**Hand-over after the customer visit: hot-plug server power supply**

The customer builds rack servers and wants a slim plug-in power supply. Two sit side by side at the rear and share the load, so that a technician can change one while the other runs. Volume is 200,000 a year. It is a middle-priced product, and every penny is argued over.

**Electrical**
- 100–240 V mains in, through an IEC 60320 C14 inlet.
- 500 W out at 12 V, within 5%, plus 10 W of standby power.
- Full output for 20 ms after the mains fails.
- At most 65 W of heat. Air leaves at the handle end, no more than 20 °C warmer than it entered.
- Room air 5–55 °C.
- IEC 62368-1 for safety, with no opening wider than 5 mm; IEC 61000-3-2 for mains harmonics.

**The bay (fixed, seen from the handle end)**
- Body 68 wide and 40.4 high, within 0.4 mm, and 183 deep from the mouth.
- The connector takes a 1.6 mm board edge, 52 wide, ending 195 mm from the mouth. Its key needs a slot 1.6 wide and 9 deep, 6.35 left of centre.
- A 3 mm wide floor key at the back, 13.3 right of centre, stops an upside-down unit.
- The right wall has a window 5–16 mm behind the mouth, just under the roof. The catch must stand 2–3 mm out of the unit's side.

**Handling**
- Swapped without tools. Release takes 5–20 N from a thumb.
- Withstands a 100 N pull on the grip, even while still locked.
- The mains cord must not fall out, and a lamp shows the unit's state.
- Nothing stands out more than 40 mm from the mouth, the mains plug aside.
- At most 0.9 kg.

We have presses, moulding, die casting, machining, painting and electronics lines, with the usual suppliers of extrusions, wound parts, connectors, cut sheet and fasteners.

---

Left and right are seen from the handle end. Lengths run back from the bay's mouth, heights up from the underside.

## What the bay and the load demand

With an estimated 58 W of heat, the mains current at 100 V is (500 + 10 + 58) / 100 = 5.7 A, well inside the C14's 10 A. Carrying 58 W away with a 15 °C rise takes 58 / (1.2 × 1005 × 15) = 3.2 l/s. The mechanical load case is a 100 N yank with the catch still home.

## Fitting a fan and an inlet into 68 × 40.4

1. **The fan is a 40 mm one, and the case gives way to it.** Two 0.76 mm sheets and the fan need 41.5 mm, so cover and floor are both cut away around it. A 30 mm fan would fit between the sheets, but has only 56% of the face area. The 28 mm deep fan gives 21 CFM (9.9 l/s) in free air.

2. **The inlet stands on end.** Lying flat, its 31 mm flange and the fan need 71 mm. On end, 24 + 40 = 64 mm fits between the panel's side flanges. The release tab goes in the space above.

3. **Air runs straight through.** It enters above the card edge and passes the transformer and heat sink to the fan. The rear grille has 55 square holes of 4.6 mm, about 1,155 mm² (2.8 m/s). The front grille has two rings of slots, also 4.6 mm wide, about 730 mm².

## Power conversion under a 33 mm ceiling

4. **A boost stage feeds a resonant half bridge.** A plain rectifier and capacitor would be simpler, but draws current in peaks that the harmonics standard rules out at this power. The bus is 391 V, above the 373 V peak of 240 V mains plus 10%. Half of it through a 16:1 transformer gives 391 / 2 / 16 = 12.2 V.

5. **The bulk capacitor is 470 µF, 450 V.** From 391 V down to an estimated cut-out at 302 V it yields ½ × 470 µF × (391² − 302²) = 14.5 J, or 27 ms at about 530 W. A 390 µF part gives 23 ms, but only 18 if it is 20% low. The can is 30 × 40 and lies down, because only 33.4 mm is free between board and upper film.

6. **Heat takes two ways out.** The bridge, boost devices and half bridge put 21 W into a 90 mm aluminium extrusion. The 12 V MOSFETs sit under the board and press 2.5 mm silicone pads, squeezed to 2.24 mm, onto the steel floor. A second sink for them would take up the air's way.

7. **Films guard the mains side.** Leads end 1.8 mm above the steel floor, and the sink's fins 2.2 mm from the wall. Polycarbonate film, 0.25 mm thick, covers floor, walls and lid, so a knock or a long lead does not bridge the gap. The case is earthed through its own M3.5 screw.

8. **The main board is also the plug.** Its 1.6 mm FR4 runs out as the 52 mm card edge, which saves a connector in the 41.7 A path.

## A case that opens for assembly and slides in a bay

9. **Base, cover and front panel are 0.76 mm galvanised steel.** At this volume each earns a progressive die. Overlapping walls have 0.15 mm between them, and case screws are countersunk because the sides slide in the bay.

10. **The cover hooks in and slides 4 mm.** Four pressed bridges enter L slots in the base, and three screws hold it. Screws alone would mean four more per unit, 800,000 a year.

11. **The front panel has a tab on the floor.** Beside the inlet at most 8.2 mm of sheet is left above, less the lamp's hole, and 3 mm below. As a beam between its side flanges the panel would see about 670 Nmm there under a 100 N pull, some 1,000 MPa. The tab, with its own screw near the handle's right leg, takes load straight to the floor.

## Locking, pulling and keeping the cord in

12. **The catch is one strip of spring steel.** A pivoted lever needs a pin and a spring as well. Here a leaf riveted inside the right wall carries an arm with a tooth 2.3 mm proud.
   - The free leaf is 11 mm long, 13.9 high and 0.76 thick (I = 0.51 mm⁴). Bringing the tooth flush takes about 4.7°, or 12 N at the tab.
   - A lance in the cover stops it at 6°, where the leaf sees about 750 MPa beside the first rivet and 890 MPa across its hole. That calls for full-hard 301, which yields near 965 MPa; the peak at the hole's edge must be worked out, and the free leaf lengthened if it is too high, since the stop cannot come before 4.7°.
   - The bay pushes on the tooth outboard of the leaf, so a pull turns the tooth outward, further into the window.
   - The pull acts 13.8 mm above two rivets 10 mm apart, which gives about 150 N on each, or 47 MPa in their 2 mm shanks.

13. **The handle is a fixed loop in PA6-GF30.** A folding one would lie across the grille, and 40 mm is enough for a fixed one. Its feet share the four fan screws. The bar sees about 12 MPa at 100 N and the gusseted feet about 25; moist PA6-GF30 breaks near 100.

14. **A hook-and-loop strap ties the cord to the handle.** It suits any plug, where a wire bail suits one shape.

## Making 200,000 a year

- **Base, cover, panel:** progressive dies; one thickness, reliefs at bend ends, drawn collars for M3 threads.
- **Latch:** progressive die, then tumbled; bend radius 3.1 mm, four times the thickness.
- **Thumb tab:** PC-ABS moulded over the latch's tongue. **Handle:** moulded, with a side core for the feet.
- **Films and label:** steel-rule die, all flat.
- **Heat sink:** extruded, sawn, drilled, tapped.
- **Boards:** four-layer FR4; reflow, then wave.
- **Bought:** fan, inlet, lamp, wound parts, semiconductors, capacitor, fuse, headers, pads, strap, fasteners.

## Order of assembly

1. Clinch the standoffs into the base; stick in three films, a bumper and the thermal pads.
2. Join panel, inlet, lamp, fan and handle; slide the group onto the base and fix it with five screws.
3. Drop in the latch with its tab and rivet it.
4. Build the sink group and control cards, solder them and the large parts to the board, glue the heavy ones, and test.
5. Lower the board, screw it down, fix the earth lead, plug in and clip the wires.
6. Put film and bumper in the cover, hook it on, and screw it.
7. Test earth bond and insulation; add label and strap.

## Check against the brief

- **Body 68 × 40.4 × 183:** met at nominal size; whether bends and seams stay within 0.4 mm is to be worked out.
- **Card edge and key notch:** met; 1.6 thick, 52 wide, ending at 195. The notch is 4 mm wide for the 3 mm key.
- **At most 40 mm out:** met; 30.6 at the tab, about 35.5 over the strap.
- **0.9 kg:** met on an estimate of 0.7 kg.
- **100–240 V in, 500 W out:** sized for it; to be tested.
- **12 V within 5%:** to be tested. Start-up overshoot is estimated at 0.9 V, so firmware, still to be written, must start at 11.6 V.
- **Standby 10 W:** sized for 12 W; to be tested.
- **20 ms after mains failure:** 27 ms on paper, about 20 with a capacitor 20% low and at the bottom of its ripple, which leaves nothing for ageing. The cut-out must come down or the capacitor grow; to be tested.
- **65 W of heat, 20 °C rise, 5–55 °C:** estimated 58 W; flow and sink temperature to be tested.
- **Openings:** met; 4.6 mm in the grilles.
- **Safety and harmonics:** to be tested.
- **Catch 2–3 mm proud:** 2.3 nominal; 1° of error in the leaf moves the tooth 0.5 mm, so its tolerances must be settled first.
- **Thumb 5–20 N:** 12 N calculated, 16 N at the stop; to be tested.
- **100 N pull:** handle, latch and rivets hold on paper; the panel beside the inlet, with its tab, must still be calculated, then it and the screws' grip in the fan are to be tested.
- **No tools:** met; thumb tab and fixed handle.
- **Cord held, lamp:** both fitted; the strap's grip is to be tested, and the lamp's signals await the firmware.
- **Sharing the load, changing one while the other runs:** to be tested with the firmware.
- **Cost:** not costed.

**Trade-offs I accept.** The handle's feet cover about 100 mm² of the front grille. The sink and fan work in air already warmed by the transformer; the fan must be rated for 55 + 15 = 70 °C.

**Still open.** At full load on 90 V, the boost stage is expected to ride through only 10 ms and then carry on. If the customer, yet to be asked, counts 90 V as 100 V mains, it needs a higher current limit. If the mains returns very quickly, the capacitor may recharge with about 50 A at 240 V for under a millisecond. The boost diode's surge rating must cover that, or a bypass diode be added.

design.py (build123d, millimetres) builds the pieces and their assembly, and ends with product, the parts list, where each made piece names the folder of its shop programs. Its other words: bodies: what moves as one, the first standing still; joins: how the copies of a body hold; joints: a tree, each at 0 in the pose drawn; stops: copies that meet at the end of a range; cables: drawn only; order: each copy with the way it comes from, and how far; show: about six seconds of the product at work; part_of: the larger machine; in_place: wound, tied or threaded where it sits; limbs: a latch, tab or flap that bends as part of its piece; yearly: how many are made in a year; spec: the ratings, loads, sizes and flows of such a product; tools: tool points with their payload. Part 1 of 2:

FILE: design.py
"""Hot-plug server power supply, 500 W, 12 V. It lies label up, with the handle toward -x and the card edge toward +x."""
from math import radians, tan

from build123d import *


LENGTH, WIDTH, HEIGHT = 183, 68, 40.4
SHEET, BEND, CORNER = 0.76, 1, 0.4  # 22 gauge, inner bend radius, radius of punched corners
FIT, SNAP_PLAY = 0.15, 0.05  # between overlapping walls; behind the snaps in the panel
SIDE, MIDDLE = WIDTH / 2, HEIGHT / 2
WALL = SIDE - SHEET - FIT  # outside of the base's walls
INSIDE = WALL - SHEET
WALL_TOP, BASE_FRONT, BASE_REAR = 38.6, 1.9, 182.1
SKIRT_LOW, SKIRT_FRONT, SKIRT_REAR = 29.5, 45, 152.4  # the cover's flange on the fan's side
SEAM_Z, HOOK_XS, HOOK_SLIDE = 34, (84, 128), 4  # row of hooks and cover screws
HOOK_L, HOOK_W, HOOK_H, HOOK_PLAY = 5, 2, 0.8, 0.25
COVER_SCREWS = [(146, 1), (64, -1), (174, -1)]  # x and side
PANEL_SCREWS = [(x, side, MIDDLE + dz) for x, side in ((38, 1), (10, -1)) for dz in (-9, 9)]
FLOOR_SCREW, FLOOR_TAB, FLOOR_BEND = (10, -14), (15, -30.6, -8.2), 0.65  # the tab that ties the panel to the floor: length, edges, radius
BAY_KEY = (174, LENGTH + 1, -15.3, -11.3)  # notch in the floor for the bay's key, which stops a unit that is upside down
COLLAR_H, SINK_D, CLEAR_D = 0.9, 4.5, 3.4  # M3 collars and countersinks
RECESS_X, RECESS_L, RECESS_W, RECESS_DEEP = 113.6, 124, 55.4, 0.4
LABEL_X, LABEL_L, LABEL_W, LABEL_T = 111, 111.5, 51, 0.1
EDGE_NOTCH_X, EDGE_NOTCH_L = 115.5, 7
RELIEF, LIP = 1.2, 4.5  # slots beside bends; depth of the cover's inner lips
VENT, VENT_PITCH, VENT_COUNT, VENT_Z, GRILLE_LOW = 4.6, 5.8, (11, 5), 22.6, 6.3  # rear grille

# Fan: 40 mm frame with holes on a 32 square
FAN, FAN_DEEP, FAN_HOLES, FAN_Y = 40, 28, 32, 12.4
FAN_BAY_X, FAN_BAY_Y = 30, -8  # cut-out in cover and floor
FAN_RINGS, FAN_SPOKE, FAN_CLEAR = [(8.5, 13.1), (14.3, 18.9)], 1.5, 4.3  # front grille

# Inlet: IEC 60320 C14, on end, with the earth pin toward the fan
INLET_Y, INLET_Z, INLET_CUT = -20.6, 17.5, (20, 27.5)
LAMP_Y, LAMP_Z, LAMP_HOLE = -13, 36, 4.5
EARTH_AT, EARTH_D, WASHER_T, LUG_T = (27.5, -15.5), 3.5, 0.5, 0.8

# Handle and strap
HANDLE_OUT, HANDLE_W, HANDLE_H, HANDLE_BAR, HANDLE_LEG = 30.3, 41, 7, 9, 5
HANDLE_WALL, FOOT_T, FOOT_D, FOOT_DRAFT = 2.4, 2.4, 7.4, 0.5
GUSSET_L, GUSSET_H, GUSSET_T = 12, 14, 1.5
FOOT_MIDDLE = FOOT_T + FAN_HOLES / 2 * tan(radians(FOOT_DRAFT))
STRAP_W, STRAP_T, STRAP_Y, STRAP_SLACK = 12.7, 1.4, 11.2, 9.5

# Latch and thumb tab
LATCH_T, LATCH_BEND = 0.76, 3.1
ARM_Z, ARM_OUT, ARM_IN = 38.4, -32.3, -24  # underside and edges of the arm
JOG_X, JOG, JOG_ANGLE = -4, 1.2, 25
TOOTH_X, TOOTH_OUT, TOOTH_LAND, TOOTH_RAMP = 5.5, 2.3, 1.7, 27
WINDOW = (5, 16)  # the tooth's way through wall and cover
LEAF_FRONT, LEAF_FOLD, LEAF_REAR, LEAF_LOW = 17, 30, 56, 19
LEAF_BLEND = 2  # radius from the fold into the leaf's upper edge
LEAF_TOP = ARM_Z - LATCH_BEND - CORNER - LEAF_BLEND
RIVET_XS, RIVET_Z, RIVET_HOLE = (41, 51), 25, 2.1
LATCH_ROOT, LATCH_SWING = 35.5, 6  # the middle of the leaf's free length; degrees to the stop
STOP_X, STOP_W, STOP_L = 6, 3.6, 4.4  # the lance's root, width and length
STOP_Y = ARM_IN + (LATCH_ROOT - STOP_X + SHEET) * tan(radians(LATCH_SWING))
TAB_X, TAB_Y, TAB_L, TAB_W, TAB_H, PAD_H, PAD_W = -15.2, -25.5, 15, 10, 4.6, 5.4, 3.2
TAB_LEAD = 1.2  # chamfer under the tip, for a thick mains plug
TAB_Z = ARM_Z - JOG + LATCH_T / 2
TONGUE_L, TONGUE_W, KEY_XS, KEY_D = 12, 6, (-3, -8), 2.4  # the tab's plastic runs through two holes

# Boards
BOARD_Z, BOARD_T, BOARD_FRONT, BOARD_REAR, BOARD_W = 4, 1.6, 32, 181.5, 61
DECK, LUG_Z = BOARD_Z + BOARD_T, BOARD_Z + WASHER_T
EDGE_OUT, EDGE_W, KEY_Y, KEY_W, KEY_L = 12, 52, 6.35, 1.6, 9
BOARD_SCREWS = [(x, y) for x in (37.2, 175) for y in (-26, 26)]
STANDOFF_D, SCREW_HOLE, KNURL = 5.4, 3.2, 0.08  # knurled parts are this much larger than their holes
PRIMARY_CARD, SECONDARY_CARD = (25, 31), (28, 31)
HEADER_PITCH, HEADER_Z = 2, 4  # two rows; their middle on the card
LEAD_PLAY, LEAD_L = 0.3, 3
BULK_AT, BULK_D, BULK_L = (105, -15.3), 30, 40  # its vent faces -x, with 3.5 free
BUMPER_D, BUMPER_H, BUMPER_UNDER = 10, 3, (116.5, 7.5)  # one under the board, one over the bulk capacitor: they catch them in a knock
FET_PAIRS, FET_PITCH = [(154.6, -23.15), (154.6, -3.85), (177.8, 0.2)], 5.9  # under the board: two pairs rectify, one does the OR-ing
GAP_PAD = (8, 12, 2.5)  # each pair is 1 high and presses its pad onto the floor
CLIP, CLIP_L, CLIP_WALL, CLIP_XS, CLIP_Z = 6, 10, 0.8, (76, 118, 165), 35.3  # for the leads of fan and LED
CLIP_Y = CLIP / 2 - INSIDE

# Insulating films, each from x to x and so wide
FILM, FILM_LOW = 0.25, 2
LOWER_FILM, UPPER_FILM, FILTER_FILM, SINK_FILM = (31, BOARD_REAR, 62.4), (34, 175, 58), (31, 166, 30), (41, 143, 36)
PAD_WINDOWS = [(150, 159.2, -SIDE, 2.8), (173.2, LENGTH, -6.4, 6.8)]

# Heat sink
SINK_ENDS, SINK_Y, SINK_GAP, SINK_BASE = (45, 135), 18.4, 2.3, 4.5
FIN, FIN_PITCH, FINS, FIN_BACK, FRONT_FINS, FIN_FRONT = 1, 3.4, 9, 7.2, 3, 6.9
SCREW_FIN, SCREW_ROOM = 5, 0.9  # the gap under this fin is so much wider, for the screws' tips
FIN_ZS = [k * FIN_PITCH + SCREW_ROOM * (k >= SCREW_FIN) for k in range(FINS)]
SINK_SCREW_Z = (FIN_ZS[SCREW_FIN - 1] + FIN + FIN_ZS[SCREW_FIN]) / 2
DEVICE_XS = {"D1": 57, "Q1": 74.5, "D2": 86, "Q2": 97.5, "Q3": 109}  # bridge, boost MOSFET, boost diode, half bridge
SINK_PIN, SINK_PIN_DEEP, SINK_PIN_XS, SENSOR_X, SENSOR_HOLE = 2, 5, (47.2, 120), 103.3, 2.7
SINK_BORES = [*[(x, SINK_PIN) for x in SINK_PIN_XS], (SENSOR_X, SENSOR_HOLE)]

# Leads of the large parts as x, y and diameter, in the order of their pin numbers
BRIDGE_LEADS = [(5.08 * (k - 1.5), -2.2, 1.2) for k in range(4)]
MOSFET_LEADS = [(-2.54, -2.7, 0.8), (0, -6.3, 0.8), (2.54, -2.7, 0.8)]
DIODE_LEADS = MOSFET_LEADS[::2]
FILTER_LEADS = [(x, y, 0.9) for y in (6.5, -6.5) for x in (-2.5, 2.5)]
BOOST_LEADS = [(0, -4.5, 1.2), (0, 4.5, 1.2)]
TANK_LEADS = [(0, 4, 1), (0, -4, 1)]
BULK_LEADS = [(22.3, 5, 1.2), (22.3, -5, 1.2)]
MAIN_ROWS, MAIN_PITCH = 30.5, 4.5  # PQ32 coil former: two primary pins and a blind one; the ends of the secondary's foils are its legs
MAIN_LEADS = [(-MAIN_ROWS / 2, y, 1) for y in (13.97, 8.89, -13.97)] + [(MAIN_ROWS / 2, MAIN_PITCH * k, 2) for k in range(-3, 4)]
STANDBY_LEADS = [(-6, y, 0.7) for y in (-6.5, -1.5, 3.5, 6.5)] + [(6, y, 0.7) for y in (4, -4)]
PRIMARY_LEADS, SECONDARY_LEADS = [[(HEADER_PITCH * k, row * HEADER_PITCH / 2, 0.5) for k in pairs for row in (-1, 1)]
                                  for pairs in ([-4, *range(-2, 5)], [k - 3.5 for k in range(10)])]  # a pair is left out beside the high side
PIN_LEADS = [(0, 0, 1.5)]
SENSOR_LEADS = [(-1.25, 0, 0.4), (1.25, 0, 0.4)]
FUSE_LEADS = [(0, 0, 0.8), (5.5, 0, 0.8)]
SITES = {  # reference on the main board: x, y, leads
    "L1": (57.5, -18, FILTER_LEADS), "L2": (76.5, -18, FILTER_LEADS), "L3": (67.5, 3.2, BOOST_LEADS), "L4": (125.5, 8.7, TANK_LEADS),
    **{ref: (x, SINK_Y, {"D1": BRIDGE_LEADS, "D2": DIODE_LEADS}.get(ref, MOSFET_LEADS)) for ref, x in DEVICE_XS.items()},
    "T1": (147, -13.5, MAIN_LEADS), "T2": (145, 12.5, STANDBY_LEADS), "C1": (*BULK_AT, BULK_LEADS), "F1": (37.5, -4.3, FUSE_LEADS),
    "J3": (101.5, 4.5, PRIMARY_LEADS), "J4": (167.5, 16.5, SECONDARY_LEADS), "TH1": (SENSOR_X, SINK_Y + SINK_BASE / 2, SENSOR_LEADS),
    **{f"HS{k}": (x, SINK_Y + SINK_BASE / 2, PIN_LEADS) for k, x in enumerate(SINK_PIN_XS, 1)},
}
LIVE_PIN, MAINS_PITCH, MAINS_PIN_H = (37.5, -10.6), 7.92, 10.9  # JST VH header for the inlet's plug
FAN_PLUG, LAMP_PLUG, PLUG_H = (7, 27.5), (-2, 27.5), 5.7  # JST PH headers on the secondary card

UP = (Align.CENTER, Align.CENTER, Align.MIN)
DOWN = (Align.CENTER, Align.CENTER, Align.MAX)


def bent(plane, points, start, end, thick=SHEET, radius=BEND):
    """Sheet whose middle follows the points in the plane, from start to end along its normal."""
    with BuildPart() as strip:
        with BuildSketch(plane.offset(start)):
            with BuildLine():
                FilletPolyline(*points, radius=radius + thick / 2)
            trace(line_width=thick)
        extrude(amount=end - start, dir=plane.z_dir)
    return strip.part


def patch(x0, x1, y0, y1, radius=CORNER, mode=Mode.ADD):
    """A rectangle with round corners in the open sketch."""
    with Locations(((x0 + x1) / 2, (y0 + y1) / 2)):
        RectangleRounded(abs(x1 - x0), abs(y1 - y0), radius, mode=mode)


def on_side(x, side, z, y=SIDE):
    """A place on a side wall, with z pointing out of the case."""
    return Location(Plane((x, side * y, z), x_dir=(1, 0, 0), z_dir=(0, side, 0)))


def underneath(x, y, z=0):
    """A place on the floor, with z pointing out of the case."""
    return Location((x, y, z), (180, 0, 0))


def collars(places):  # tapped M3
    with Locations(*places):
        Cylinder((3 + SHEET) / 2, SHEET + COLLAR_H, align=DOWN)
        Cylinder(3 / 2, SHEET + COLLAR_H, align=DOWN, mode=Mode.SUBTRACT)


def countersinks(places):
    for place in places:
        with Locations(place):
            CounterSinkHole(CLEAR_D / 2, SINK_D / 2, SHEET, 90)


def leads(table, top=1):
    for x, y, d in table:
        with Locations((x, y, -LEAD_L)):
            Cylinder(d / 2, LEAD_L + top, align=UP)


CASE_SCREWS = [(x, side, SEAM_Z) for x, side in COVER_SCREWS] + PANEL_SCREWS


def make_base():
    y, z = WALL - SHEET / 2, SHEET / 2
    with BuildPart() as base:
        add(bent(Plane.YZ, [(-y, WALL_TOP), (-y, z), (y, z), (y, WALL_TOP)], BASE_FRONT, BASE_REAR))
        with BuildSketch():  # room for the fan and for the bay's key
            patch(0, FAN_BAY_X, FAN_BAY_Y, WIDTH, 1)
            patch(*BAY_KEY, 1)
        extrude(amount=HEIGHT, mode=Mode.SUBTRACT)
        with BuildSketch(Plane.XZ) as slots:  # L slots for the cover's hooks
            for x in HOOK_XS:
                front, rear, half = x - HOOK_L / 2 - 0.5, x + HOOK_L / 2 + 0.5 + HOOK_SLIDE, HOOK_W / 2 + HOOK_PLAY
                Polygon((front, SEAM_Z - half), (rear, SEAM_Z - half), (rear, HEIGHT), (front + HOOK_SLIDE, HEIGHT), (front + HOOK_SLIDE, SEAM_Z + half), (front, SEAM_Z + half), align=None)
            fillet(slots.vertices(), CORNER)
        extrude(amount=SIDE, both=True, mode=Mode.SUBTRACT)
        with BuildSketch(Plane.XZ):  # the latch's window and rivets
            patch(*WINDOW, ARM_Z - 1, HEIGHT)
            with Locations(*[(x, RIVET_Z) for x in RIVET_XS]):
                Circle(RIVET_HOLE / 2)
        extrude(amount=SIDE, mode=Mode.SUBTRACT)
        collars(on_side(*screw, y=WALL) for screw in CASE_SCREWS)
        countersinks([underneath(*FLOOR_SCREW)])
        with Locations(*BOARD_SCREWS, EARTH_AT):
            Cylinder(STANDOFF_D / 2, SHEET, align=UP, mode=Mode.SUBTRACT)
    return base.part


def make_cover():
    y, z, free = SIDE - SHEET / 2, HEIGHT - SHEET / 2, SIDE - 1
    tangent = SHEET + BEND  # from a flange's outside to where its bend begins
    root, end = SIDE - tangent - CORNER, LENGTH - tangent - RELIEF
    lip_y, lip_x = INSIDE - FIT - SHEET / 2, FAN_BAY_X + SHEET / 2
    lip_root, fan_root = INSIDE - FIT - tangent - CORNER, FAN_BAY_X + tangent + CORNER
    with BuildPart() as cover:
        with BuildSketch(Plane.XY.offset(HEIGHT)):
            Polygon((0, -SIDE), (WINDOW[0], -SIDE), (WINDOW[0], -free), (WINDOW[1] - RELIEF, -free), (WINDOW[1] - RELIEF, -root), (LENGTH - tangent, -root),
                    (LENGTH - tangent, lip_root), (SKIRT_REAR, lip_root), (SKIRT_REAR, root), (SKIRT_FRONT - RELIEF, root), (SKIRT_FRONT - RELIEF, free),
                    (fan_root + RELIEF, free), (fan_root + RELIEF, root), (fan_root, root), (fan_root, FAN_BAY_Y), (0, FAN_BAY_Y), align=None)
        extrude(amount=SHEET, dir=(0, 0, -1))
        add(bent(Plane.YZ, [(-root, z), (-y, z), (-y, SKIRT_LOW)], WINDOW[1], end))
        add(bent(Plane.YZ, [(lip_root, z), (y, z), (y, SKIRT_LOW)], SKIRT_FRONT, SKIRT_REAR))
        add(bent(Plane.YZ, [(lip_root, z), (lip_y, z), (lip_y, HEIGHT - LIP)], SKIRT_REAR + RELIEF, end))  # lip inside the wall
        add(bent(Plane.XZ, [(fan_root, z), (lip_x, z), (lip_x, HEIGHT - LIP)], -root, -FAN_BAY_Y - RELIEF))  # lip behind the fan
        add(bent(Plane.XZ, [(LENGTH - tangent - CORNER, z), (LENGTH - SHEET / 2, z), (LENGTH - SHEET / 2, GRILLE_LOW)], -WALL, WALL))
        with Locations((EDGE_NOTCH_X, SIDE, HEIGHT)):
            Box(EDGE_NOTCH_L, 2 * (SIDE - root), 2 * (SIDE - root), mode=Mode.SUBTRACT)
        for level, mode in ((HEIGHT - SHEET, Mode.ADD), (HEIGHT, Mode.SUBTRACT)):  # recess for the label
            with BuildSketch(Plane.XY.offset(level)):
                with Locations((RECESS_X, 0)):
                    RectangleRounded(RECESS_L + 2 * RECESS_DEEP, RECESS_W + 2 * RECESS_DEEP, 1 + RECESS_DEEP)
            extrude(amount=-RECESS_DEEP, taper=45, mode=mode)
        with Locations((STOP_X, STOP_Y, HEIGHT)):  # lance that stops the latch
            Box(STOP_L, STOP_W, SHEET, align=(Align.MIN, Align.MIN, Align.MAX), mode=Mode.SUBTRACT)
            with Locations((0, 0, -SHEET / 2)):
                Box(SHEET, STOP_W, STOP_L, align=(Align.CENTER, Align.MIN, Align.MAX))
        for x in HOOK_XS:  # bridges that hook into the base
            for side in (-1, 1):
                for depth, mode in ((SHEET, Mode.ADD), (0, Mode.SUBTRACT)):
                    with BuildSketch(Plane((x, side * (SIDE - depth), SEAM_Z), x_dir=(-side, 0, 0), z_dir=(0, 0, 1))):
                        Trapezoid(HOOK_L, HOOK_H, 45, align=(Align.CENTER, Align.MIN))
                    extrude(amount=HOOK_W / 2, both=True, mode=mode)
        countersinks(on_side(x, side, SEAM_Z) for x, side in COVER_SCREWS)
        with BuildSketch(Plane.YZ.offset(LENGTH)):
            with Locations((0, VENT_Z)), GridLocations(VENT_PITCH, VENT_PITCH, *VENT_COUNT):
                RectangleRounded(VENT, VENT, CORNER)
        extrude(amount=-SHEET, mode=Mode.SUBTRACT)
    return cover.part


def make_front_panel():
    x, y, notch_z = SHEET / 2, SIDE - SHEET / 2, ARM_Z - JOG - 0.4
    (reach, low, high), root = FLOOR_TAB, 2 * SHEET + FLOOR_BEND + CORNER
    with BuildPart() as panel:
        add(bent(Plane.XY, [(WINDOW[1] - 0.5, -y), (x, -y), (x, y), (SKIRT_FRONT - 1, y)], 0, HEIGHT))
        with BuildSketch(Plane.YZ):
            patch(-WIDTH, FAN_BAY_Y + 0.2, HEIGHT - SHEET - FIT, 2 * HEIGHT)  # under the cover
            patch(-WIDTH, ARM_IN + 4.6, notch_z, 2 * HEIGHT)  # way for the latch
            patch(low - RELIEF, high + RELIEF, -HEIGHT, root)
        extrude(amount=LENGTH, mode=Mode.SUBTRACT)
        add(bent(Plane.XZ, [(x, root), (x, SHEET + x), (reach, SHEET + x)], -high, -low, radius=FLOOR_BEND))  # tab on the floor
        collars([underneath(*FLOOR_SCREW, SHEET)])
        with BuildSketch(Plane.YZ) as grille:
            with Locations((FAN_Y, MIDDLE)):
                for inner, outer in reversed(FAN_RINGS):
                    Circle(outer)
                    Circle(inner, mode=Mode.SUBTRACT)
                for angle in (45, -45):
                    Rectangle(FAN, FAN_SPOKE, rotation=angle, mode=Mode.SUBTRACT)
            fillet(grille.vertices(), 1)
            with Locations((FAN_Y, MIDDLE)), GridLocations(FAN_HOLES, FAN_HOLES, 2, 2):
                Circle(FAN_CLEAR / 2)
            with Locations((INLET_Y, INLET_Z)):
                RectangleRounded(*INLET_CUT, 2)
            with Locations((LAMP_Y, LAMP_Z)):
                Circle(LAMP_HOLE / 2)
        extrude(amount=SHEET, mode=Mode.SUBTRACT)
        countersinks(on_side(*screw) for screw in PANEL_SCREWS)
    return panel.part


def make_latch():
    z, tip, tooth = ARM_Z + LATCH_T / 2, TAB_X - TONGUE_L, -SIDE - TOOTH_OUT
    fold = -INSIDE + LATCH_T + LATCH_BEND
    low, high, ramp = TAB_Y - TONGUE_W / 2, TAB_Y + TONGUE_W / 2, (ARM_OUT - tooth) / tan(radians(TOOTH_RAMP))
    jog = JOG_X - JOG / tan(radians(JOG_ANGLE))
    with BuildPart() as latch:
        add(bent(Plane.XZ, [(tip, z - JOG), (jog, z - JOG), (JOG_X, z), (LEAF_FOLD, z)], 0, WIDTH, LATCH_T, LATCH_BEND))
        with BuildSketch() as arm:
            Polygon((tip, low), (TAB_X, low), (TAB_X, ARM_OUT + 0.6), (jog - 2.6, ARM_OUT + 0.6), (jog - 1.2, ARM_OUT),
                    (TOOTH_X, ARM_OUT), (TOOTH_X, tooth), (TOOTH_X + TOOTH_LAND, tooth), (TOOTH_X + TOOTH_LAND + ramp, ARM_OUT), (LEAF_FRONT - RELIEF, ARM_OUT),
                    (LEAF_FRONT - RELIEF, fold + CORNER), (LEAF_FOLD + 1, fold + CORNER), (LEAF_FOLD + 1, ARM_IN), (jog - 1.2, ARM_IN), (jog - 4, high + 1.2),
                    (TAB_X, high + 1.2), (TAB_X, high), (tip, high), align=None)
            fillet([v for v in arm.vertices() if v.X < LEAF_FRONT - 2], CORNER)
            with Locations(*[(TAB_X + x, TAB_Y) for x in KEY_XS]):
                Circle(KEY_D / 2, mode=Mode.SUBTRACT)
        extrude(amount=HEIGHT, dir=(0, 0, 1), mode=Mode.INTERSECT)
        y = -INSIDE + LATCH_T / 2
        add(bent(Plane.YZ, [(fold + CORNER, z), (y, z), (y, LEAF_LOW)], LEAF_FRONT, LEAF_FOLD, LATCH_T, LATCH_BEND))
        with BuildSketch(Plane.XZ.offset(INSIDE)):  # the leaf
            patch(LEAF_FRONT, LEAF_REAR, LEAF_LOW, LEAF_TOP, 2)
            with Locations(*[(x, RIVET_Z) for x in RIVET_XS]):
                Circle(RIVET_HOLE / 2, mode=Mode.SUBTRACT)
        extrude(amount=-LATCH_T)
        fillet(latch.edges().sort_by_distance((LEAF_FOLD, y, LEAF_TOP))[0], LEAF_BLEND)
    return latch.part

def make_thumb_tab():
    with BuildPart() as tab:
        with BuildSketch() as plan:
            with Locations((-TAB_L / 2, 0)):
                Rectangle(TAB_L - 0.4, TAB_W)
            fillet(plan.vertices().group_by(Axis.Y)[-1], 2.5)
        extrude(amount=TAB_H / 2, both=True, taper=1)
        with BuildSketch():  # the thumb's pad, with a lip at the tip
            Polygon((-TAB_L - 0.4, -TAB_W / 2), (0, -TAB_W / 2), (0, PAD_W - TAB_W / 2), (0.2 - TAB_L, PAD_W - TAB_W / 2), (0.2 - TAB_L, 1.4 - TAB_W / 2), align=None)
        extrude(amount=PAD_H / 2, both=True, taper=1)
        with Locations(Location((-TAB_L - 0.4, 0, -PAD_H / 2), (0, 45, 0))):
            Box(TAB_L, 2 * TAB_W, 2 * TAB_LEAD, mode=Mode.SUBTRACT)
        add(Pos(-TAB_X, -TAB_Y, -TAB_Z) * make_latch(), mode=Mode.SUBTRACT)  # it is moulded over the latch's tongue
    return tab.part


def make_handle():
    half, inner = HANDLE_W / 2, HANDLE_W / 2 - HANDLE_LEG
    with BuildPart() as feet:  # under the fan's screws
        with BuildSketch(Plane.YZ):
            with GridLocations(half + inner, 0, 2, 1):
                RectangleRounded(HANDLE_LEG, FAN_HOLES + 2, 1)
            with GridLocations(FAN_HOLES, FAN_HOLES, 2, 2):
                Circle(FOOT_D / 2)
                Circle(FAN_CLEAR / 2, mode=Mode.SUBTRACT)
        extrude(amount=-2 * FOOT_T)
        with BuildSketch():
            Rectangle(2 * FOOT_MIDDLE, 2 * HANDLE_W)
        extrude(amount=half, both=True, taper=FOOT_DRAFT, mode=Mode.INTERSECT)
    with BuildPart() as gussets:  # from each leg's inner wall to its foot
        with BuildSketch(Plane.XZ):
            Polygon((-GUSSET_L, 0), (-1, -GUSSET_H), (-1, GUSSET_H), align=None)
        extrude(amount=half, both=True)
        with BuildSketch():
            with GridLocations(0, 2 * inner + GUSSET_T + 0.3, 1, 2):
                Rectangle(2 * HANDLE_OUT, GUSSET_T)
        extrude(amount=GUSSET_H, both=True, taper=1, mode=Mode.INTERSECT)
    with BuildPart() as handle:
        with BuildSketch() as loop:
            Polygon((-1, half), (-HANDLE_OUT, half), (-HANDLE_OUT, -half), (-1, -half), (-1, -inner), (HANDLE_BAR - HANDLE_OUT, -inner), (HANDLE_BAR - HANDLE_OUT, inner), (-1, inner), align=None)
            fillet(loop.vertices().group_by(Axis.X)[0], 3.5)
            fillet([v for v in loop.vertices() if abs(v.Y) == inner and v.X < -1], 1)
        extrude(amount=HANDLE_H / 2, both=True, taper=2)
        chamfer([e for e in handle.edges() if abs(e.center().Z) > HANDLE_H / 2 - 0.01 and e.center().X < -2], 1.1)
        with BuildSketch(Plane.XY.offset(-HANDLE_H / 2)):  # bar and legs are cored from below
            with Locations((HANDLE_BAR / 2 - HANDLE_OUT, 0)), GridLocations(0, 11.4, 1, 3):
                RectangleRounded(HANDLE_BAR - 2 * HANDLE_WALL, 9.8, 1)
            with Locations(((HANDLE_BAR - HANDLE_OUT - FOOT_T) / 2 - 1, 0)), GridLocations(0, half + inner, 1, 2):
                SlotOverall(HANDLE_OUT - HANDLE_BAR - 2 * FOOT_T, 1.5)
        extrude(amount=HANDLE_H - HANDLE_WALL, taper=1, mode=Mode.SUBTRACT)
        add([feet.part, gussets.part])
    return handle.part


def make_strap():  # its hooks and loops are left smooth
    pitch, low = STRAP_T + 0.05, HANDLE_H / 2 + STRAP_T / 2
    with BuildPart() as strap:
        with BuildSketch(Plane.XZ):
            with BuildLine():
                x = STRAP_SLACK / 2
                for turn in range(2):
                    top, bottom = low + turn * pitch, -low - turn * pitch
                    Line((x, top), (0, top))
                    ThreePointArc((0, top), (-top, 0), (0, bottom))
                    Line((0, bottom), (x := STRAP_SLACK, bottom))
                    ThreePointArc((x, bottom), (x + top + pitch / 2, pitch / 2), (x, top + pitch))
                Line((x, top + pitch), (0, top + pitch))
            trace(line_width=STRAP_T)
        extrude(amount=STRAP_W / 2, both=True)
    return strap.part


def make_label():
    with BuildPart() as label:
        with BuildSketch():
            RectangleRounded(LABEL_L, LABEL_W, 0.8)
        extrude(amount=LABEL_T)
    return label.part


def film(start, end, wide, holes=(), notches=()):
    with BuildPart() as sheet:
        with BuildSketch():
            patch(start, end, -wide / 2, wide / 2, 2)
            for place in holes:
                with Locations(place):
                    Circle(STANDOFF_D / 2 + 0.3, mode=Mode.SUBTRACT)
            for notch in notches:
                patch(*notch, 1, Mode.SUBTRACT)
        extrude(amount=FILM)
    return sheet.part


def make_lower_film():
    return film(*LOWER_FILM, BOARD_SCREWS, [*PAD_WINDOWS, BAY_KEY])


def make_upper_film():
    return film(*UPPER_FILM)


def make_filter_film():
    return film(*FILTER_FILM, notches=[(0, LEAF_REAR + 2, LEAF_LOW - 1 - FILM_LOW - FILTER_FILM[2] / 2, SIDE)])  # round the latch's leaf


def make_sink_film():
    return film(*SINK_FILM)


def make_main_board():
    tip = LENGTH + EDGE_OUT
    with BuildPart() as board:
        with BuildSketch() as outline:
            with Locations((BOARD_FRONT, 0)):
                Rectangle(BOARD_REAR - BOARD_FRONT, BOARD_W, align=(Align.MIN, Align.CENTER))
                Rectangle(tip - BOARD_FRONT, EDGE_W, align=(Align.MIN, Align.CENTER))
            with Locations((tip, KEY_Y)):
                Rectangle(2 * KEY_L, KEY_W, mode=Mode.SUBTRACT)
            fillet(outline.vertices(), 0.7)
            with Locations(*BOARD_SCREWS):
                Circle(SCREW_HOLE / 2, mode=Mode.SUBTRACT)
        extrude(amount=BOARD_T)
        with BuildSketch():
            holes = [(x + dx, y + dy, d + LEAD_PLAY) for x, y, table in SITES.values() for dx, dy, d in table]
            for size in {d for _, _, d in holes}:
                with Locations(*[(x, y) for x, y, d in holes if d == size]):
                    Circle(size / 2)
        extrude(amount=BOARD_T, mode=Mode.SUBTRACT)
    return board.part


def card_leads(table):
    return [(x, HEADER_Z - y, d) for x, y, d in table]


def card(size, table):
    with BuildPart() as board:
        with BuildSketch():
            RectangleRounded(*size, 1, align=(Align.CENTER, Align.MIN))
            for x, y, d in card_leads(table):
                with Locations((x, y)):
                    Circle((d + LEAD_PLAY) / 2, mode=Mode.SUBTRACT)
        extrude(amount=BOARD_T)
    return board.part


def make_primary_card():
    return card(PRIMARY_CARD, PRIMARY_LEADS)


def make_secondary_card():
    return card(SECONDARY_CARD, SECONDARY_LEADS)


def make_heat_sink():
    with BuildPart() as sink:
        with BuildSketch(Plane.YZ.offset(SINK_ENDS[0])) as section:
            Rectangle(SINK_BASE, FIN_ZS[-1] + FIN, align=(Align.MIN, Align.MIN))
            for k, z in enumerate(FIN_ZS):
                front = FIN_FRONT * (k >= FINS - FRONT_FINS)
                with Locations((-front, z)):
                    Rectangle(front + SINK_BASE + FIN_BACK, FIN, align=(Align.MIN, Align.MIN))
            fillet(section.vertices(), 0.4)
        extrude(amount=SINK_ENDS[1] - SINK_ENDS[0])
        with BuildSketch(Plane.XZ):
            with Locations(*[(x, SINK_SCREW_Z) for x in DEVICE_XS.values()]):
                Circle(3 / 2)
        extrude(amount=-SINK_BASE - 1, mode=Mode.SUBTRACT)
        for x, d in SINK_BORES:
            with Locations((x, SINK_BASE / 2)):
                Cylinder(d / 2, SINK_PIN_DEEP + 1, align=UP, mode=Mode.SUBTRACT)
    return sink.part


# Bought parts


def make_fan_frame():
    with BuildPart() as frame:
        with BuildSketch(Plane.XZ):
            Polygon((0, 0), (23.2, 0), (22, 11), (22, FAN_DEEP), (0, FAN_DEEP), align=None)
        revolve(axis=Axis.Z)
        with GridLocations(FAN_HOLES, FAN_HOLES, 2, 2):
            Cylinder(3.2, FAN_DEEP, align=UP)
        with Locations((0, 0, 0), (0, 0, FAN_DEEP - 2.5)):
            Box(FAN, FAN, 2.5, align=UP)
        with BuildSketch():
            RectangleRounded(FAN, FAN, 3)
            Circle(FAN / 2 - 1, mode=Mode.SUBTRACT)
            with GridLocations(FAN_HOLES, FAN_HOLES, 2, 2):
                Circle(3.4 / 2, mode=Mode.SUBTRACT)
        extrude(amount=FAN_DEEP, mode=Mode.INTERSECT)
        Cylinder(10, 3, align=UP)
        for angle in (45, -45):
            Box(FAN - 1, 1.5, 3, rotation=(0, 0, angle), align=UP)
    return frame.part


def make_fan_rotor():
    with BuildPart() as rotor:
        with Locations((0, 0, 16)), PolarLocations(14, 5):
            Box(12, 0.9, 22, rotation=(40, 0, 0))
        Cylinder(FAN / 2 - 1.6, FAN_DEEP, align=UP, mode=Mode.INTERSECT)
        with Locations((0, 0, 3.4)):
            Cylinder(10, FAN_DEEP - 4.4, align=UP)
    return rotor.part


def make_inlet():  # IEC 60320 C14: recess 24.25 x 16.3 or more, pins 2 x 4, 14 apart, earth 4 off and 3 longer
    h, w = INLET_CUT
    with BuildPart() as inlet:
        with BuildSketch():
            RectangleRounded(31, 24, 2)
        extrude(amount=3)
        with BuildSketch():
            RectangleRounded(w - 0.2, h - 0.2, 2.1)
        extrude(amount=-16.5)
        with BuildSketch(Plane.XY.offset(3)):
            Polygon((-12.2, -8.2), (12.2, -8.2), (12.2, 3.3), (7.3, 8.2), (-7.3, 8.2), (-12.2, 3.3), align=None)
        extrude(amount=-17, mode=Mode.SUBTRACT)
        for x, y, length in ((-7, -2, 12), (7, -2, 12), (0, 2, 15)):
            with Locations((x, y, -14)):
                Box(2, 4, length, align=UP)
                Box(0.8, 4, 9, align=DOWN)
        with BuildSketch(Plane.XZ):  # snaps
            for side in (-1, 1):
                Polygon((side * (w / 2 - 0.5), -SHEET - SNAP_PLAY), (side * (w / 2 + 0.6), -SHEET - SNAP_PLAY), (side * (w / 2 - 0.5), -7), align=None)
        extrude(amount=4, both=True)
    return inlet.part


def make_lamp():
    with BuildPart() as lamp:
        with BuildSketch(Plane.XZ):
            with BuildLine():
                Polyline((1.5, 0.8), (2.7, 0.8), (2.7, 0), (2.2, 0), (2.2, -SHEET - SNAP_PLAY), (2.55, -SHEET - SNAP_PLAY), (2, -4), (2, -7), (0, -7), (0, 2.3))
                RadiusArc((0, 2.3), (1.5, 0.8), 1.5)
            make_face()
        revolve(axis=Axis.Z)
        with GridLocations(2.54, 0, 2, 1), Locations((0, 0, -7)):
            Box(0.5, 0.5, 4, align=DOWN)
    return lamp.part


def make_ring_terminal():
    with BuildPart() as ring:
        with BuildSketch():
            Circle(3.3)
            Rectangle(5, 2.8, align=(Align.MIN, Align.CENTER))
            Circle(EARTH_D / 2 + 0.1, mode=Mode.SUBTRACT)
        extrude(amount=LUG_T)
        with BuildSketch(Plane.YZ.offset(4.2)):
            with Locations((0, 1.65)):
                Circle(1.65)
                Circle(0.9, mode=Mode.SUBTRACT)
        extrude(amount=5)
    return ring.part


def make_lock_washer():  # its teeth are pressed flat
    with BuildPart() as washer:
        with BuildSketch():
            Circle(EARTH_D)
            Circle(EARTH_D / 2 + 0.1, mode=Mode.SUBTRACT)
            with PolarLocations(EARTH_D / 2 + 0.2, 8):
                Rectangle(1.4, 0.4, mode=Mode.SUBTRACT)
        extrude(amount=WASHER_T)
    return washer.part


def tube(outer, bore, height):
    with BuildPart() as part:
        Cylinder(outer / 2, height, align=UP)
        Cylinder(bore / 2, height, align=UP, mode=Mode.SUBTRACT)
    return part.part


def pan_screw(d, length, head, high):
    with BuildPart() as screw:
        Cylinder(head / 2, high, align=UP)
        fillet(screw.edges().sort_by(Axis.Z)[-1], high / 2)
        Cylinder(d / 2, length, align=DOWN)
        with Locations((0, 0, high)):
            for angle in (0, 90):
                Box(d, d / 4, high * 0.6, rotation=(0, 0, angle), align=DOWN, mode=Mode.SUBTRACT)
    return screw.part


def make_case_screw():
    with BuildPart() as screw:
        Cone(3 / 2, SINK_D / 2, (SINK_D - 3) / 2, align=DOWN)
        Cylinder(3 / 2, 3, align=DOWN)
        for angle in (0, 90):
            Box(2.4, 0.6, 1, rotation=(0, 0, angle), align=DOWN, mode=Mode.SUBTRACT)
    return screw.part


def make_rivet():
    grip = SHEET + LATCH_T
    with BuildPart() as rivet:
        with BuildSketch(Plane.XZ):
            Polygon((0, 0.6), (1, 0.55), (1.8, 0.15), (1.8, 0), (1, 0), (1, -grip), (1.5, -grip), (1.4, -grip - 0.5), (0.7, -grip - 0.5), (0.7, -grip), (0, -grip), align=None)
        revolve(axis=Axis.Z)
    return rivet.part


def make_sink_pin():
    with BuildPart() as pin:
        leads(PIN_LEADS)
        Cylinder(1.5, SINK_GAP, align=UP)
        Cylinder((SINK_PIN + KNURL) / 2, SINK_GAP + SINK_PIN_DEEP, align=UP)
    return pin.part


def make_sink_thermistor():
    with BuildPart() as bead:
        leads(SENSOR_LEADS)
        with Locations((0, 0, 1)):
            Box(3, 0.5, 0.5)
            Cylinder(1.2, SINK_GAP + SINK_PIN_DEEP - 1, align=UP)
        fillet(bead.edges().sort_by(Axis.Z)[-1], 1)
    return bead.part


def power_device(table, wide, high, thick, tab):
    """An insulated package whose back lies at y = 0, with leads bent to the board's holes."""
    hole = SINK_GAP + SINK_SCREW_Z
    top = hole + 3.3
    with BuildPart() as device:
        with BuildSketch(Plane.YZ):
            Polygon((0, top), (-tab, top), (-tab, hole - 3.3), (-thick, hole - 3.3), (-thick, top - high), (0, top - high), align=None)
        extrude(amount=wide / 2, both=True)
        with Locations(Location((0, 0, hole), (90, 0, 0))):
            Cylinder(SCREW_HOLE / 2, 2 * thick, mode=Mode.SUBTRACT)
        leads(table, top - high + 0.5)
        for x, y, d in table:
            if -y > thick:
                with Locations((x, y - d / 2, top - high + 0.5)):
                    Box(1, -y - thick + 1, 0.5, align=(Align.CENTER, Align.MIN, Align.CENTER))
    return device.part


def choke(table, outer, thick, turn=0):  # core and winding as one ring
    with BuildPart() as part:
        with BuildSketch(Plane.YZ):
            with Locations((0, outer * 0.36)):
                RectangleRounded(thick, outer * 0.28, outer * 0.12)
        revolve(axis=Axis.Y)
    with BuildPart() as whole:
        with Locations(Location((0, 0, outer / 2 + 1), (0, 0, turn))):
            add(part.part)
        Box(outer * 0.75, thick, 1.5, rotation=(0, 0, turn), align=UP)
        leads(table)
    return whole.part


def transformer(table, long, wide, high, core):  # bobbin, core and windings by their outline
    with BuildPart() as part:
        Box(long, wide, 1.5, align=UP)
        with Locations((0, 0, 1.5)):
            Box(core, wide, high - 1.5, align=UP)
        with Locations((0, 0, high / 2 + 0.75)):
            Box(long, wide * 0.85, high * 0.65, mode=Mode.SUBTRACT)
            Cylinder(wide * 0.4, high * 0.65)
        leads(table)
    return part.part


def make_bulk_capacitor():
    with BuildPart() as cap:
        with Locations(Location((0, 0, BULK_D / 2), (0, 90, 0))):
            Cylinder(BULK_D / 2, BULK_L)
        fillet(cap.edges().filter_by(GeomType.CIRCLE), 1.5)
        leads(BULK_LEADS, BULK_D / 2)
        for x, y, d in BULK_LEADS:
            with Locations((x + d / 2 + 0.1, y, BULK_D / 2)):
                Box(4, 1.5, 1, align=(Align.MAX, Align.CENTER, Align.CENTER))
    return cap.part


def make_silicone_bed():
    with BuildPart() as bed:
        Box(BULK_L / 2, BULK_D * 0.6, 3, align=UP)
        with Locations(Location((0, 0, BULK_D / 2), (0, 90, 0))):
            Cylinder(BULK_D / 2, BULK_L, mode=Mode.SUBTRACT)
    return bed.part


def make_bumper():
    with BuildPart() as bumper:
        Cylinder(BUMPER_D / 2, BUMPER_H, align=UP)
        chamfer(bumper.edges().sort_by(Axis.Z)[-1], 1)
    return bumper.part


def make_gap_pad():
    with BuildPart() as pad:
        Box(*GAP_PAD, align=UP)
    return pad.part


def make_wire_clip():
    with BuildPart() as clip:
        with BuildSketch(Plane.YZ):
            RectangleRounded(CLIP, CLIP, 1.2)
            RectangleRounded(CLIP - 2 * CLIP_WALL, CLIP - 2 * CLIP_WALL, 0.4, mode=Mode.SUBTRACT)
            with Locations((0, CLIP / 2)):
                Rectangle(1, CLIP / 2, mode=Mode.SUBTRACT)
        extrude(amount=CLIP_L / 2, both=True)
    return clip.part


def make_fuse():  # 5 x 20 on end, with one lead bent down beside it
    beside, _, d = FUSE_LEADS[1]
    with BuildPart() as fuse:
        Cylinder(3, 22.5, align=UP)
        leads(FUSE_LEADS, 24)
        with Locations((beside / 2, 0, 24)):
            Box(beside + d + 0.1, d + 0.1, d)
    return fuse.part


def header(table):
    first, last = table[0][0], table[-1][0]
    with BuildPart() as part:
        with Locations(((first + last) / 2, 0)):
            Box(last - first + HEADER_PITCH, 2 * HEADER_PITCH, 1.5, align=UP)
        for x, y, d in table:
            leads([(x, y, d)], HEADER_Z - y)
            with Locations(Location((x, y, HEADER_Z - y), (-90, 0, 0))):
                Cylinder(d / 2, HEADER_PITCH + BOARD_T + 1 - y, align=UP)
                Box(d + 0.1, d + 0.1, d + 0.1)
    return part.part


def site(reference):
    return Pos(*SITES[reference][:2], DECK)


def on_front(x, y, z):
    """A place on the front panel, with z pointing out of the case."""
    return Pos(x, y, z) * Rot(0, -90, 0)


def upright(reference):
    """The place of a card on its header, with the parts toward -y."""
    return site(reference) * Pos(0, HEADER_PITCH + BOARD_T) * Rot(90, 0, 0)


if __name__ == "__main__":
    standoff, case_screw, rivet, sink_pin = tube(STANDOFF_D + KNURL, 3, BOARD_Z), make_case_screw(), make_rivet(), make_sink_pin()
    board_screw, device_screw, fan_screw = pan_screw(3, 5, 5.6, 2.4), pan_screw(3, 8, 5.6, 2.4), pan_screw(4, 12, 6.8, 2.4)
    mosfet, filter_choke = power_device(MOSFET_LEADS, 10.2, 15.9, 4.6, 2.6), choke(FILTER_LEADS, 21, 10, 90)
    bumper, gap_pad, wire_clip, ceiling = make_bumper(), make_gap_pad(), make_wire_clip(), HEIGHT - RECESS_DEEP - SHEET - FILM
    fan = Pos(SHEET, FAN_Y, MIDDLE) * Rot(0, 90, 0)
    assembly = Compound(children=[
        Pos() * make_base(),  # Base-1
        Pos() * make_cover(),  # Cover-1
        Pos() * make_front_panel(),  # Front panel-1
        Pos() * make_latch(),  # Latch-1
        Pos(TAB_X, TAB_Y, TAB_Z) * make_thumb_tab(),  # Thumb tab-1
        Pos(0, FAN_Y, MIDDLE) * make_handle(),  # Handle-1
        Pos(1.2 - HANDLE_OUT, STRAP_Y, MIDDLE) * make_strap(),  # Cord strap-1
        Pos(LABEL_X, 0, HEIGHT - RECESS_DEEP) * make_label(),  # Label-1
        Pos(0, 0, SHEET) * make_lower_film(),  # Lower film-1
        on_side(0, -1, FILM_LOW + FILTER_FILM[2] / 2, INSIDE - FILM) * make_filter_film(),  # Filter film-1
        on_side(0, 1, FILM_LOW + SINK_FILM[2] / 2, INSIDE - FILM) * make_sink_film(),  # Sink film-1
        Pos(0, 0, ceiling) * make_upper_film(),  # Upper film-1
        Pos(0, 0, BOARD_Z) * make_main_board(),  # Main board-1
        upright("J3") * make_primary_card(),  # Primary card-1
        upright("J4") * make_secondary_card(),  # Secondary card-1
        Pos(0, SINK_Y, DECK + SINK_GAP) * make_heat_sink(),  # Heat sink-1
        fan * make_fan_frame(),  # Fan frame-1
        fan * make_fan_rotor(),  # Fan rotor-1
        on_front(0, INLET_Y, INLET_Z) * make_inlet(),  # Inlet-1
        on_front(0, LAMP_Y, LAMP_Z) * make_lamp(),  # Status LED-1
        Pos(*EARTH_AT) * tube(STANDOFF_D + KNURL, EARTH_D, BOARD_Z),  # Earth standoff-1
        Pos(*EARTH_AT, BOARD_Z) * make_lock_washer(),  # Lock washer-1
        Pos(*EARTH_AT, LUG_Z) * Rot(0, 0, -90) * make_ring_terminal(),  # Earth terminal-1
        Pos(*EARTH_AT, LUG_Z + LUG_T) * pan_screw(EARTH_D, 5, 7, 2.6),  # Earth screw-1
        *[Pos(x, y) * standoff for x, y in BOARD_SCREWS],  # Standoff
        *[Pos(x, y, DECK) * board_screw for x, y in BOARD_SCREWS],  # Board screw
        *[place * case_screw for place in [on_side(*screw) for screw in CASE_SCREWS] + [underneath(*FLOOR_SCREW)]],  # Case screw
        *[place * bumper for place in (Pos(*BUMPER_UNDER, SHEET + FILM), underneath(*BULK_AT, ceiling))],  # Bumper
        *[Pos(x, y, SHEET) * gap_pad for x, y in FET_PAIRS],  # Gap pad
        *[Pos(x, CLIP_Y, CLIP_Z) * wire_clip for x in CLIP_XS],  # Wire clip
        *[on_side(x, -1, RIVET_Z, WALL) * rivet for x in RIVET_XS],  # Rivet
        *[on_front(-FOOT_T, FAN_Y, MIDDLE) * place * fan_screw for place in GridLocations(FAN_HOLES, FAN_HOLES, 2, 2)],  # Fan screw

        *[on_side(x, -1, DECK + SINK_GAP + SINK_SCREW_Z, (3.4 if ref == "D1" else 2.6) - SINK_Y) * device_screw for ref, x in DEVICE_XS.items()],  # Device screw
        *[site(pin) * sink_pin for pin in ("HS1", "HS2")],  # Sink pin
        site("TH1") * make_sink_thermistor(),  # Sink thermistor-1
        site("D1") * power_device(BRIDGE_LEADS, 22, 18.5, 3.5, 3.4),  # Bridge rectifier-1
        site("D2") * power_device(DIODE_LEADS, 10.2, 15.9, 4.6, 2.6),  # Boost diode-1
        site("Q1") * mosfet,  # Boost MOSFET-1
        *[site(q) * mosfet for q in ("Q2", "Q3")],  # Bridge MOSFET
        *[site(coil) * filter_choke for coil in ("L1", "L2")],  # Filter choke
        site("L3") * choke(BOOST_LEADS, 28, 12.6),  # Boost choke-1
        site("L4") * choke(TANK_LEADS, 20, 11),  # Resonant choke-1
        site("C1") * make_bulk_capacitor(),  # Bulk capacitor-1
        site("C1") * make_silicone_bed(),  # Silicone bed-1
        site("F1") * make_fuse(),  # Fuse-1
        site("T1") * transformer(MAIN_LEADS, 34, 32, 26, 22),  # Main transformer-1
        site("T2") * transformer(STANDBY_LEADS, 15, 17, 16, 9),  # Standby transformer-1
        site("J3") * header(PRIMARY_LEADS),  # Primary header-1
        site("J4") * header(SECONDARY_LEADS),  # Secondary header-1
    ])


def copies(name, first, last=None):
    return [f"{name}-{k}" for k in range(first, (last or first) + 1)]


def bought(name, finish, material, grams, **more):
    return {"bought": name, "finish": finish, "material": material, "grams": grams, **more}


def thread(male, d, pitch, start, end):
    return [{"male": male, "d": d, "pitch": pitch, "from": [0, 0, start], "to": [0, 0, end]}]


def wire(d, finish, *points):
    """A wire through the points, which leaves each toward the next."""
    ways = [Vector(b) - Vector(a) for a, b in zip(points[:1] + points[:-1], points[1:] + points[-1:])]
    return {"d": d, "finish": finish, "through": [["case", list(p), list(way.normalized())] for p, way in zip(points, ways)]}


def to_card(plug, dx, dy, dz):
    """The way of a lead through the clips, so far off their middle, and across to its plug on the card."""
    x, y, z = (upright("J4") * Pos(plug[0] + dx, plug[1], BOARD_T + PLUG_H)).position
    clips = [(at, CLIP_Y + dy, CLIP_Z + dz) for at in (CLIP_XS[0] - CLIP_L / 2, *CLIP_XS, CLIP_XS[-1] + CLIP_L / 2)]
    return [*clips, (CLIP_XS[-1] + CLIP_L - 2 * dy, CLIP_Y + CLIP, CLIP_Z + dz), (x, y - 2 * CLIP, z), (x, y, z)]


FAN_UNIT = "axial fan 40 x 40 x 28, 12 V 7 W 21 CFM 400 Pa, four wires, ball bearings"
STEEL = {"material": "galvanised steel DX51D", "finish": "zinc steel"}
WOUND = ["Filter choke-1", "Filter choke-2", "Boost choke-1", "Resonant choke-1", "Main transformer-1", "Standby transformer-1"]
UPRIGHT = WOUND + ["Bulk capacitor-1", "Fuse-1"]
DEVICES = ["Bridge rectifier-1", "Boost MOSFET-1", "Boost diode-1", *copies("Bridge MOSFET", 1, 2)]
LIVE_END, NEUTRAL_END = [(LIVE_PIN[0], LIVE_PIN[1] - k * MAINS_PITCH, DECK + MAINS_PIN_H) for k in (0, 1)]
STANDOFFS, SINK_PINS = [*copies("Standoff", 1, 4), "Earth standoff-1"], copies("Sink pin", 1, 2)
TOP, BELOW, FRONT, LEFT, RIGHT = [0, 0, 1], [0, 0, -1], [-1, 0, 0], [0, 1, 0], [0, -1, 0]
product = {
    "name": "500 W hot-plug server power supply",
    "yearly": 200000,
    "part_of": "rack server",
    "pieces": {
        "Base": {"folder": "base", **STEEL, "threads": [{"male": False, "d": 3, "pitch": 0.5, "from": [x, side * WALL, z], "to": [x, side * (INSIDE - COLLAR_H), z]} for x, side, z in CASE_SCREWS]},
        "Cover": {"folder": "cover", **STEEL},
        "Front panel": {"folder": "front_panel", **STEEL, "threads": [{"male": False, "d": 3, "pitch": 0.5, "from": [*FLOOR_SCREW, SHEET], "to": [*FLOOR_SCREW, 2 * SHEET + COLLAR_H]}]},
        "Latch": {"folder": "latch", "material": "stainless spring steel 301", "finish": "stainless steel"},
        "Thumb tab": {"folder": "thumb_tab", "material": "PC-ABS V0", "finish": "#6b1632 plastic"},
        "Handle": {"folder": "handle", "material": "PA6-GF30 V0", "finish": "black plastic"},
        "Label": {"folder": "label", "material": "PET", "finish": "#2a8fdc plastic"},
        **{f"{name} film": {"folder": f"{name.lower()}_film", "material": "PC V0", "finish": "white plastic"} for name in ("Lower", "Upper", "Filter", "Sink")},
        "Main board": {"folder": "main_board", "material": "FR4", "finish": "green plastic"},
        "Primary card": {"folder": "primary_card", "material": "FR4", "finish": "green plastic"},
        "Secondary card": {"folder": "secondary_card", "material": "FR4", "finish": "green plastic"},
        "Heat sink": {"folder": "heat_sink", "material": "aluminium 6063-T6", "finish": "aluminium"},
        "Cord strap": bought("hook-and-loop cable tie 12.7 x 110, coiled", "black fabric", "fabric", 0.8),
        "Fan frame": bought(FAN_UNIT, "black plastic", "PBT-GF30 V0", 30),
        "Fan rotor": bought(FAN_UNIT, "black plastic", "PBT-GF30 V0", 20),
        "Inlet": bought("IEC appliance inlet C14, 10 A 250 V, snap-in, 0.8 mm panel", "black plastic", "PA6-GF30 V0", 11),
        "Status LED": bought("LED 3 mm, green, 20 mA, in a snap-in holder", "green plastic", "PC V0", 0.4),
        "Earth terminal": bought("crimp ring terminal M3.5, bare, 0.5-1.5 mm2", "tin", "copper", 0.4),
        "Lock washer": bought("serrated lock washer M3.5, DIN 6798 J, 3.7 x 7 x 0.5", "zinc steel", "spring steel", 0.1),
        "Earth screw": bought("pan head screw M3.5 x 5, cross recess", "zinc steel", "steel", 0.9, threads=thread(True, EARTH_D, 0.6, 0, -5)),
        "Earth standoff": bought("self-clinching standoff M3.5 x 4 for thin sheet from 0.63, barrel 5.4", "zinc steel", "steel", 0.4, threads=thread(False, EARTH_D, 0.6, BOARD_Z, 0)),
        "Board screw": bought("pan head screw M3 x 5, cross recess, thread lock", "zinc steel", "steel", 0.6, threads=thread(True, 3, 0.5, 0, -5)),
        "Device screw": bought("pan head screw M3 x 8, cross recess, thread lock", "zinc steel", "steel", 0.7, threads=thread(True, 3, 0.5, 0, -8)),
        "Case screw": bought("countersunk screw M3 x 3, small head 4.5, cross recess, thread lock", "zinc steel", "steel", 0.2, threads=thread(True, 3, 0.5, -0.75, -3)),
        "Fan screw": bought("thread-forming pan head screw 4 x 12 for plastics, cross recess", "zinc steel", "steel", 1.4, threads=thread(True, 4, -1.8, 0, -12)),
        "Standoff": bought("self-clinching standoff M3 x 4 for thin sheet from 0.63, barrel 5.4", "zinc steel", "steel", 0.5, threads=thread(False, 3, 0.5, BOARD_Z, 0)),
        "Rivet": bought("semi-tubular rivet 2 x 3, oval head, steel", "zinc steel", "steel", 0.1, set=True),
        "Sink pin": bought("heat sink solder pin 2 x 10.5, knurled, with collar", "tin", "brass", 0.3),
        "Bumper": bought("self-adhesive bumper 10 x 3, silicone rubber V0, 40 Shore A", "grey rubber", "silicone", 0.3),
        "Gap pad": bought("self-adhesive thermal pad 12 x 8 x 2.5, insulating silicone V0, 3 W/mK", "#c9a9b4 rubber", "silicone", 0.7),
        "Wire clip": bought("self-adhesive wire clip 10 x 6 x 6", "white plastic", "PA6 V0", 0.2),
        "Sink thermistor": bought("NTC thermistor 100k, B 4000, epoxy bead 2.4, insulated leads", "black plastic", "epoxy", 0.1),
        "Silicone bed": bought("neutral-cure silicone adhesive V0, 0.4 ml", "white rubber", "silicone", 0.5),
        "Fuse": bought("ceramic fuse 5 x 20, T 10 A H 250 V, breaks 1500 A, with leads, sleeved", "black plastic", "ceramic", 1.5),
        "Bridge rectifier": bought("bridge rectifier GBU15J, 600 V 15 A, loss 9 W", "black plastic", "epoxy", 4),
        "Boost diode": bought("silicon carbide diode C3D04060F, TO-220F, 600 V 4 A, loss 2 W", "black plastic", "epoxy", 2),
        "Boost MOSFET": bought("MOSFET 600 V 80 milliohm, TO-220F, loss 6 W", "black plastic", "epoxy", 2),
        "Bridge MOSFET": bought("MOSFET 600 V 190 milliohm, TO-220F, loss 2 W", "black plastic", "epoxy", 2),
        "Filter choke": bought("common-mode choke 2 x 3 mH 8 A, ring core 21 x 10, loss 1.5 W", "copper", "ferrite and copper", 14),
        "Boost choke": bought("boost choke 350 uH 8 A, powder ring core 28 x 12.6, loss 5 W", "copper", "iron powder and copper", 45),
        "Resonant choke": bought("resonant choke 30 uH 3.5 A, ring core 20 x 11, loss 2 W", "copper", "iron powder and copper", 15),
        "Bulk capacitor": bought("electrolytic capacitor 470 uF 450 V 105 C, 30 x 40, sleeved, leads bent", "#16325c plastic", "aluminium", 48),
        "Main transformer": bought("ferrite transformer PQ32, 16:1:1, 180 uH, 500 W, loss 6 W", "yellow plastic", "ferrite and copper", 85),
        "Standby transformer": bought("flyback transformer EE16, 12 V 1 A and 18 V bias, loss 0.5 W", "yellow plastic", "ferrite and copper", 9),
        "Primary header": bought("right-angle pin header, 2 mm pitch, 2 x 9 ways less the second pair", "black plastic", "PBT-GF30 V0", 0.8),
        "Secondary header": bought("right-angle pin header, 2 mm pitch, 2 x 10 ways", "black plastic", "PBT-GF30 V0", 0.9),
    },
    "bodies": {"case": ["Base-1"], "rotor": ["Fan rotor-1"]},
    "joints": [{"name": "fan", "type": "hinge", "on": "case", "moves": "rotor", "at": [SHEET, FAN_Y, MIDDLE], "axis": FRONT}],
    # The leaf bends along its free length
    "limbs": [{"name": "latch", "of": "Latch-1", "box": [[TAB_X - TAB_L, -WIDTH, 0], [LATCH_ROOT, 0, HEIGHT]], "at": [LATCH_ROOT, LATCH_T / 2 - INSIDE, RIVET_Z],
               "axis": [0, 0, -1], "range": [0, LATCH_SWING], "with": ["Thumb tab-1"]}],
    "stops": [{"joint": "latch", "at": LATCH_SWING, "between": ["latch", "Cover-1"]}],
    "joins": [
        *[[copy, "Base-1", "press"] for copy in STANDOFFS],  # clinched: the sheet flows into a groove under the head
        *[[copy, "Latch-1", "stake"] for copy in copies("Rivet", 1, 2)],
        ["Thumb tab-1", "Latch-1", "overmould"], ["Cord strap-1", "Handle-1", "tie"],
        ["Label-1", "Cover-1", "glue"], ["Upper film-1", "Cover-1", "glue"],
        *[[f"{name} film-1", "Base-1", "glue"] for name in ("Lower", "Filter", "Sink")],
        ["Inlet-1", "Front panel-1", "snap"], ["Status LED-1", "Front panel-1", "snap"],
        *[[copy, "Heat sink-1", "press"] for copy in SINK_PINS], ["Sink thermistor-1", "Heat sink-1", "glue"],
        *[[copy, "Main board-1", "solder"] for copy in UPRIGHT + DEVICES + SINK_PINS + ["Sink thermistor-1", "Primary header-1", "Secondary header-1"]],
        ["Primary header-1", "Primary card-1", "solder"], ["Secondary header-1", "Secondary card-1", "solder"],
        *[[copy, "Main board-1", "glue"] for copy in WOUND + ["Primary card-1", "Secondary card-1", "Silicone bed-1"]],  # by beads of silicone at their feet, of which only the bed is drawn
        ["Silicone bed-1", "Bulk capacitor-1", "glue"], ["Bumper-1", "Lower film-1", "glue"], ["Bumper-2", "Upper film-1", "glue"],
        *[[copy, "Base-1", "glue"] for copy in copies("Gap pad", 1, 3) + copies("Wire clip", 1, 3)],
    ],
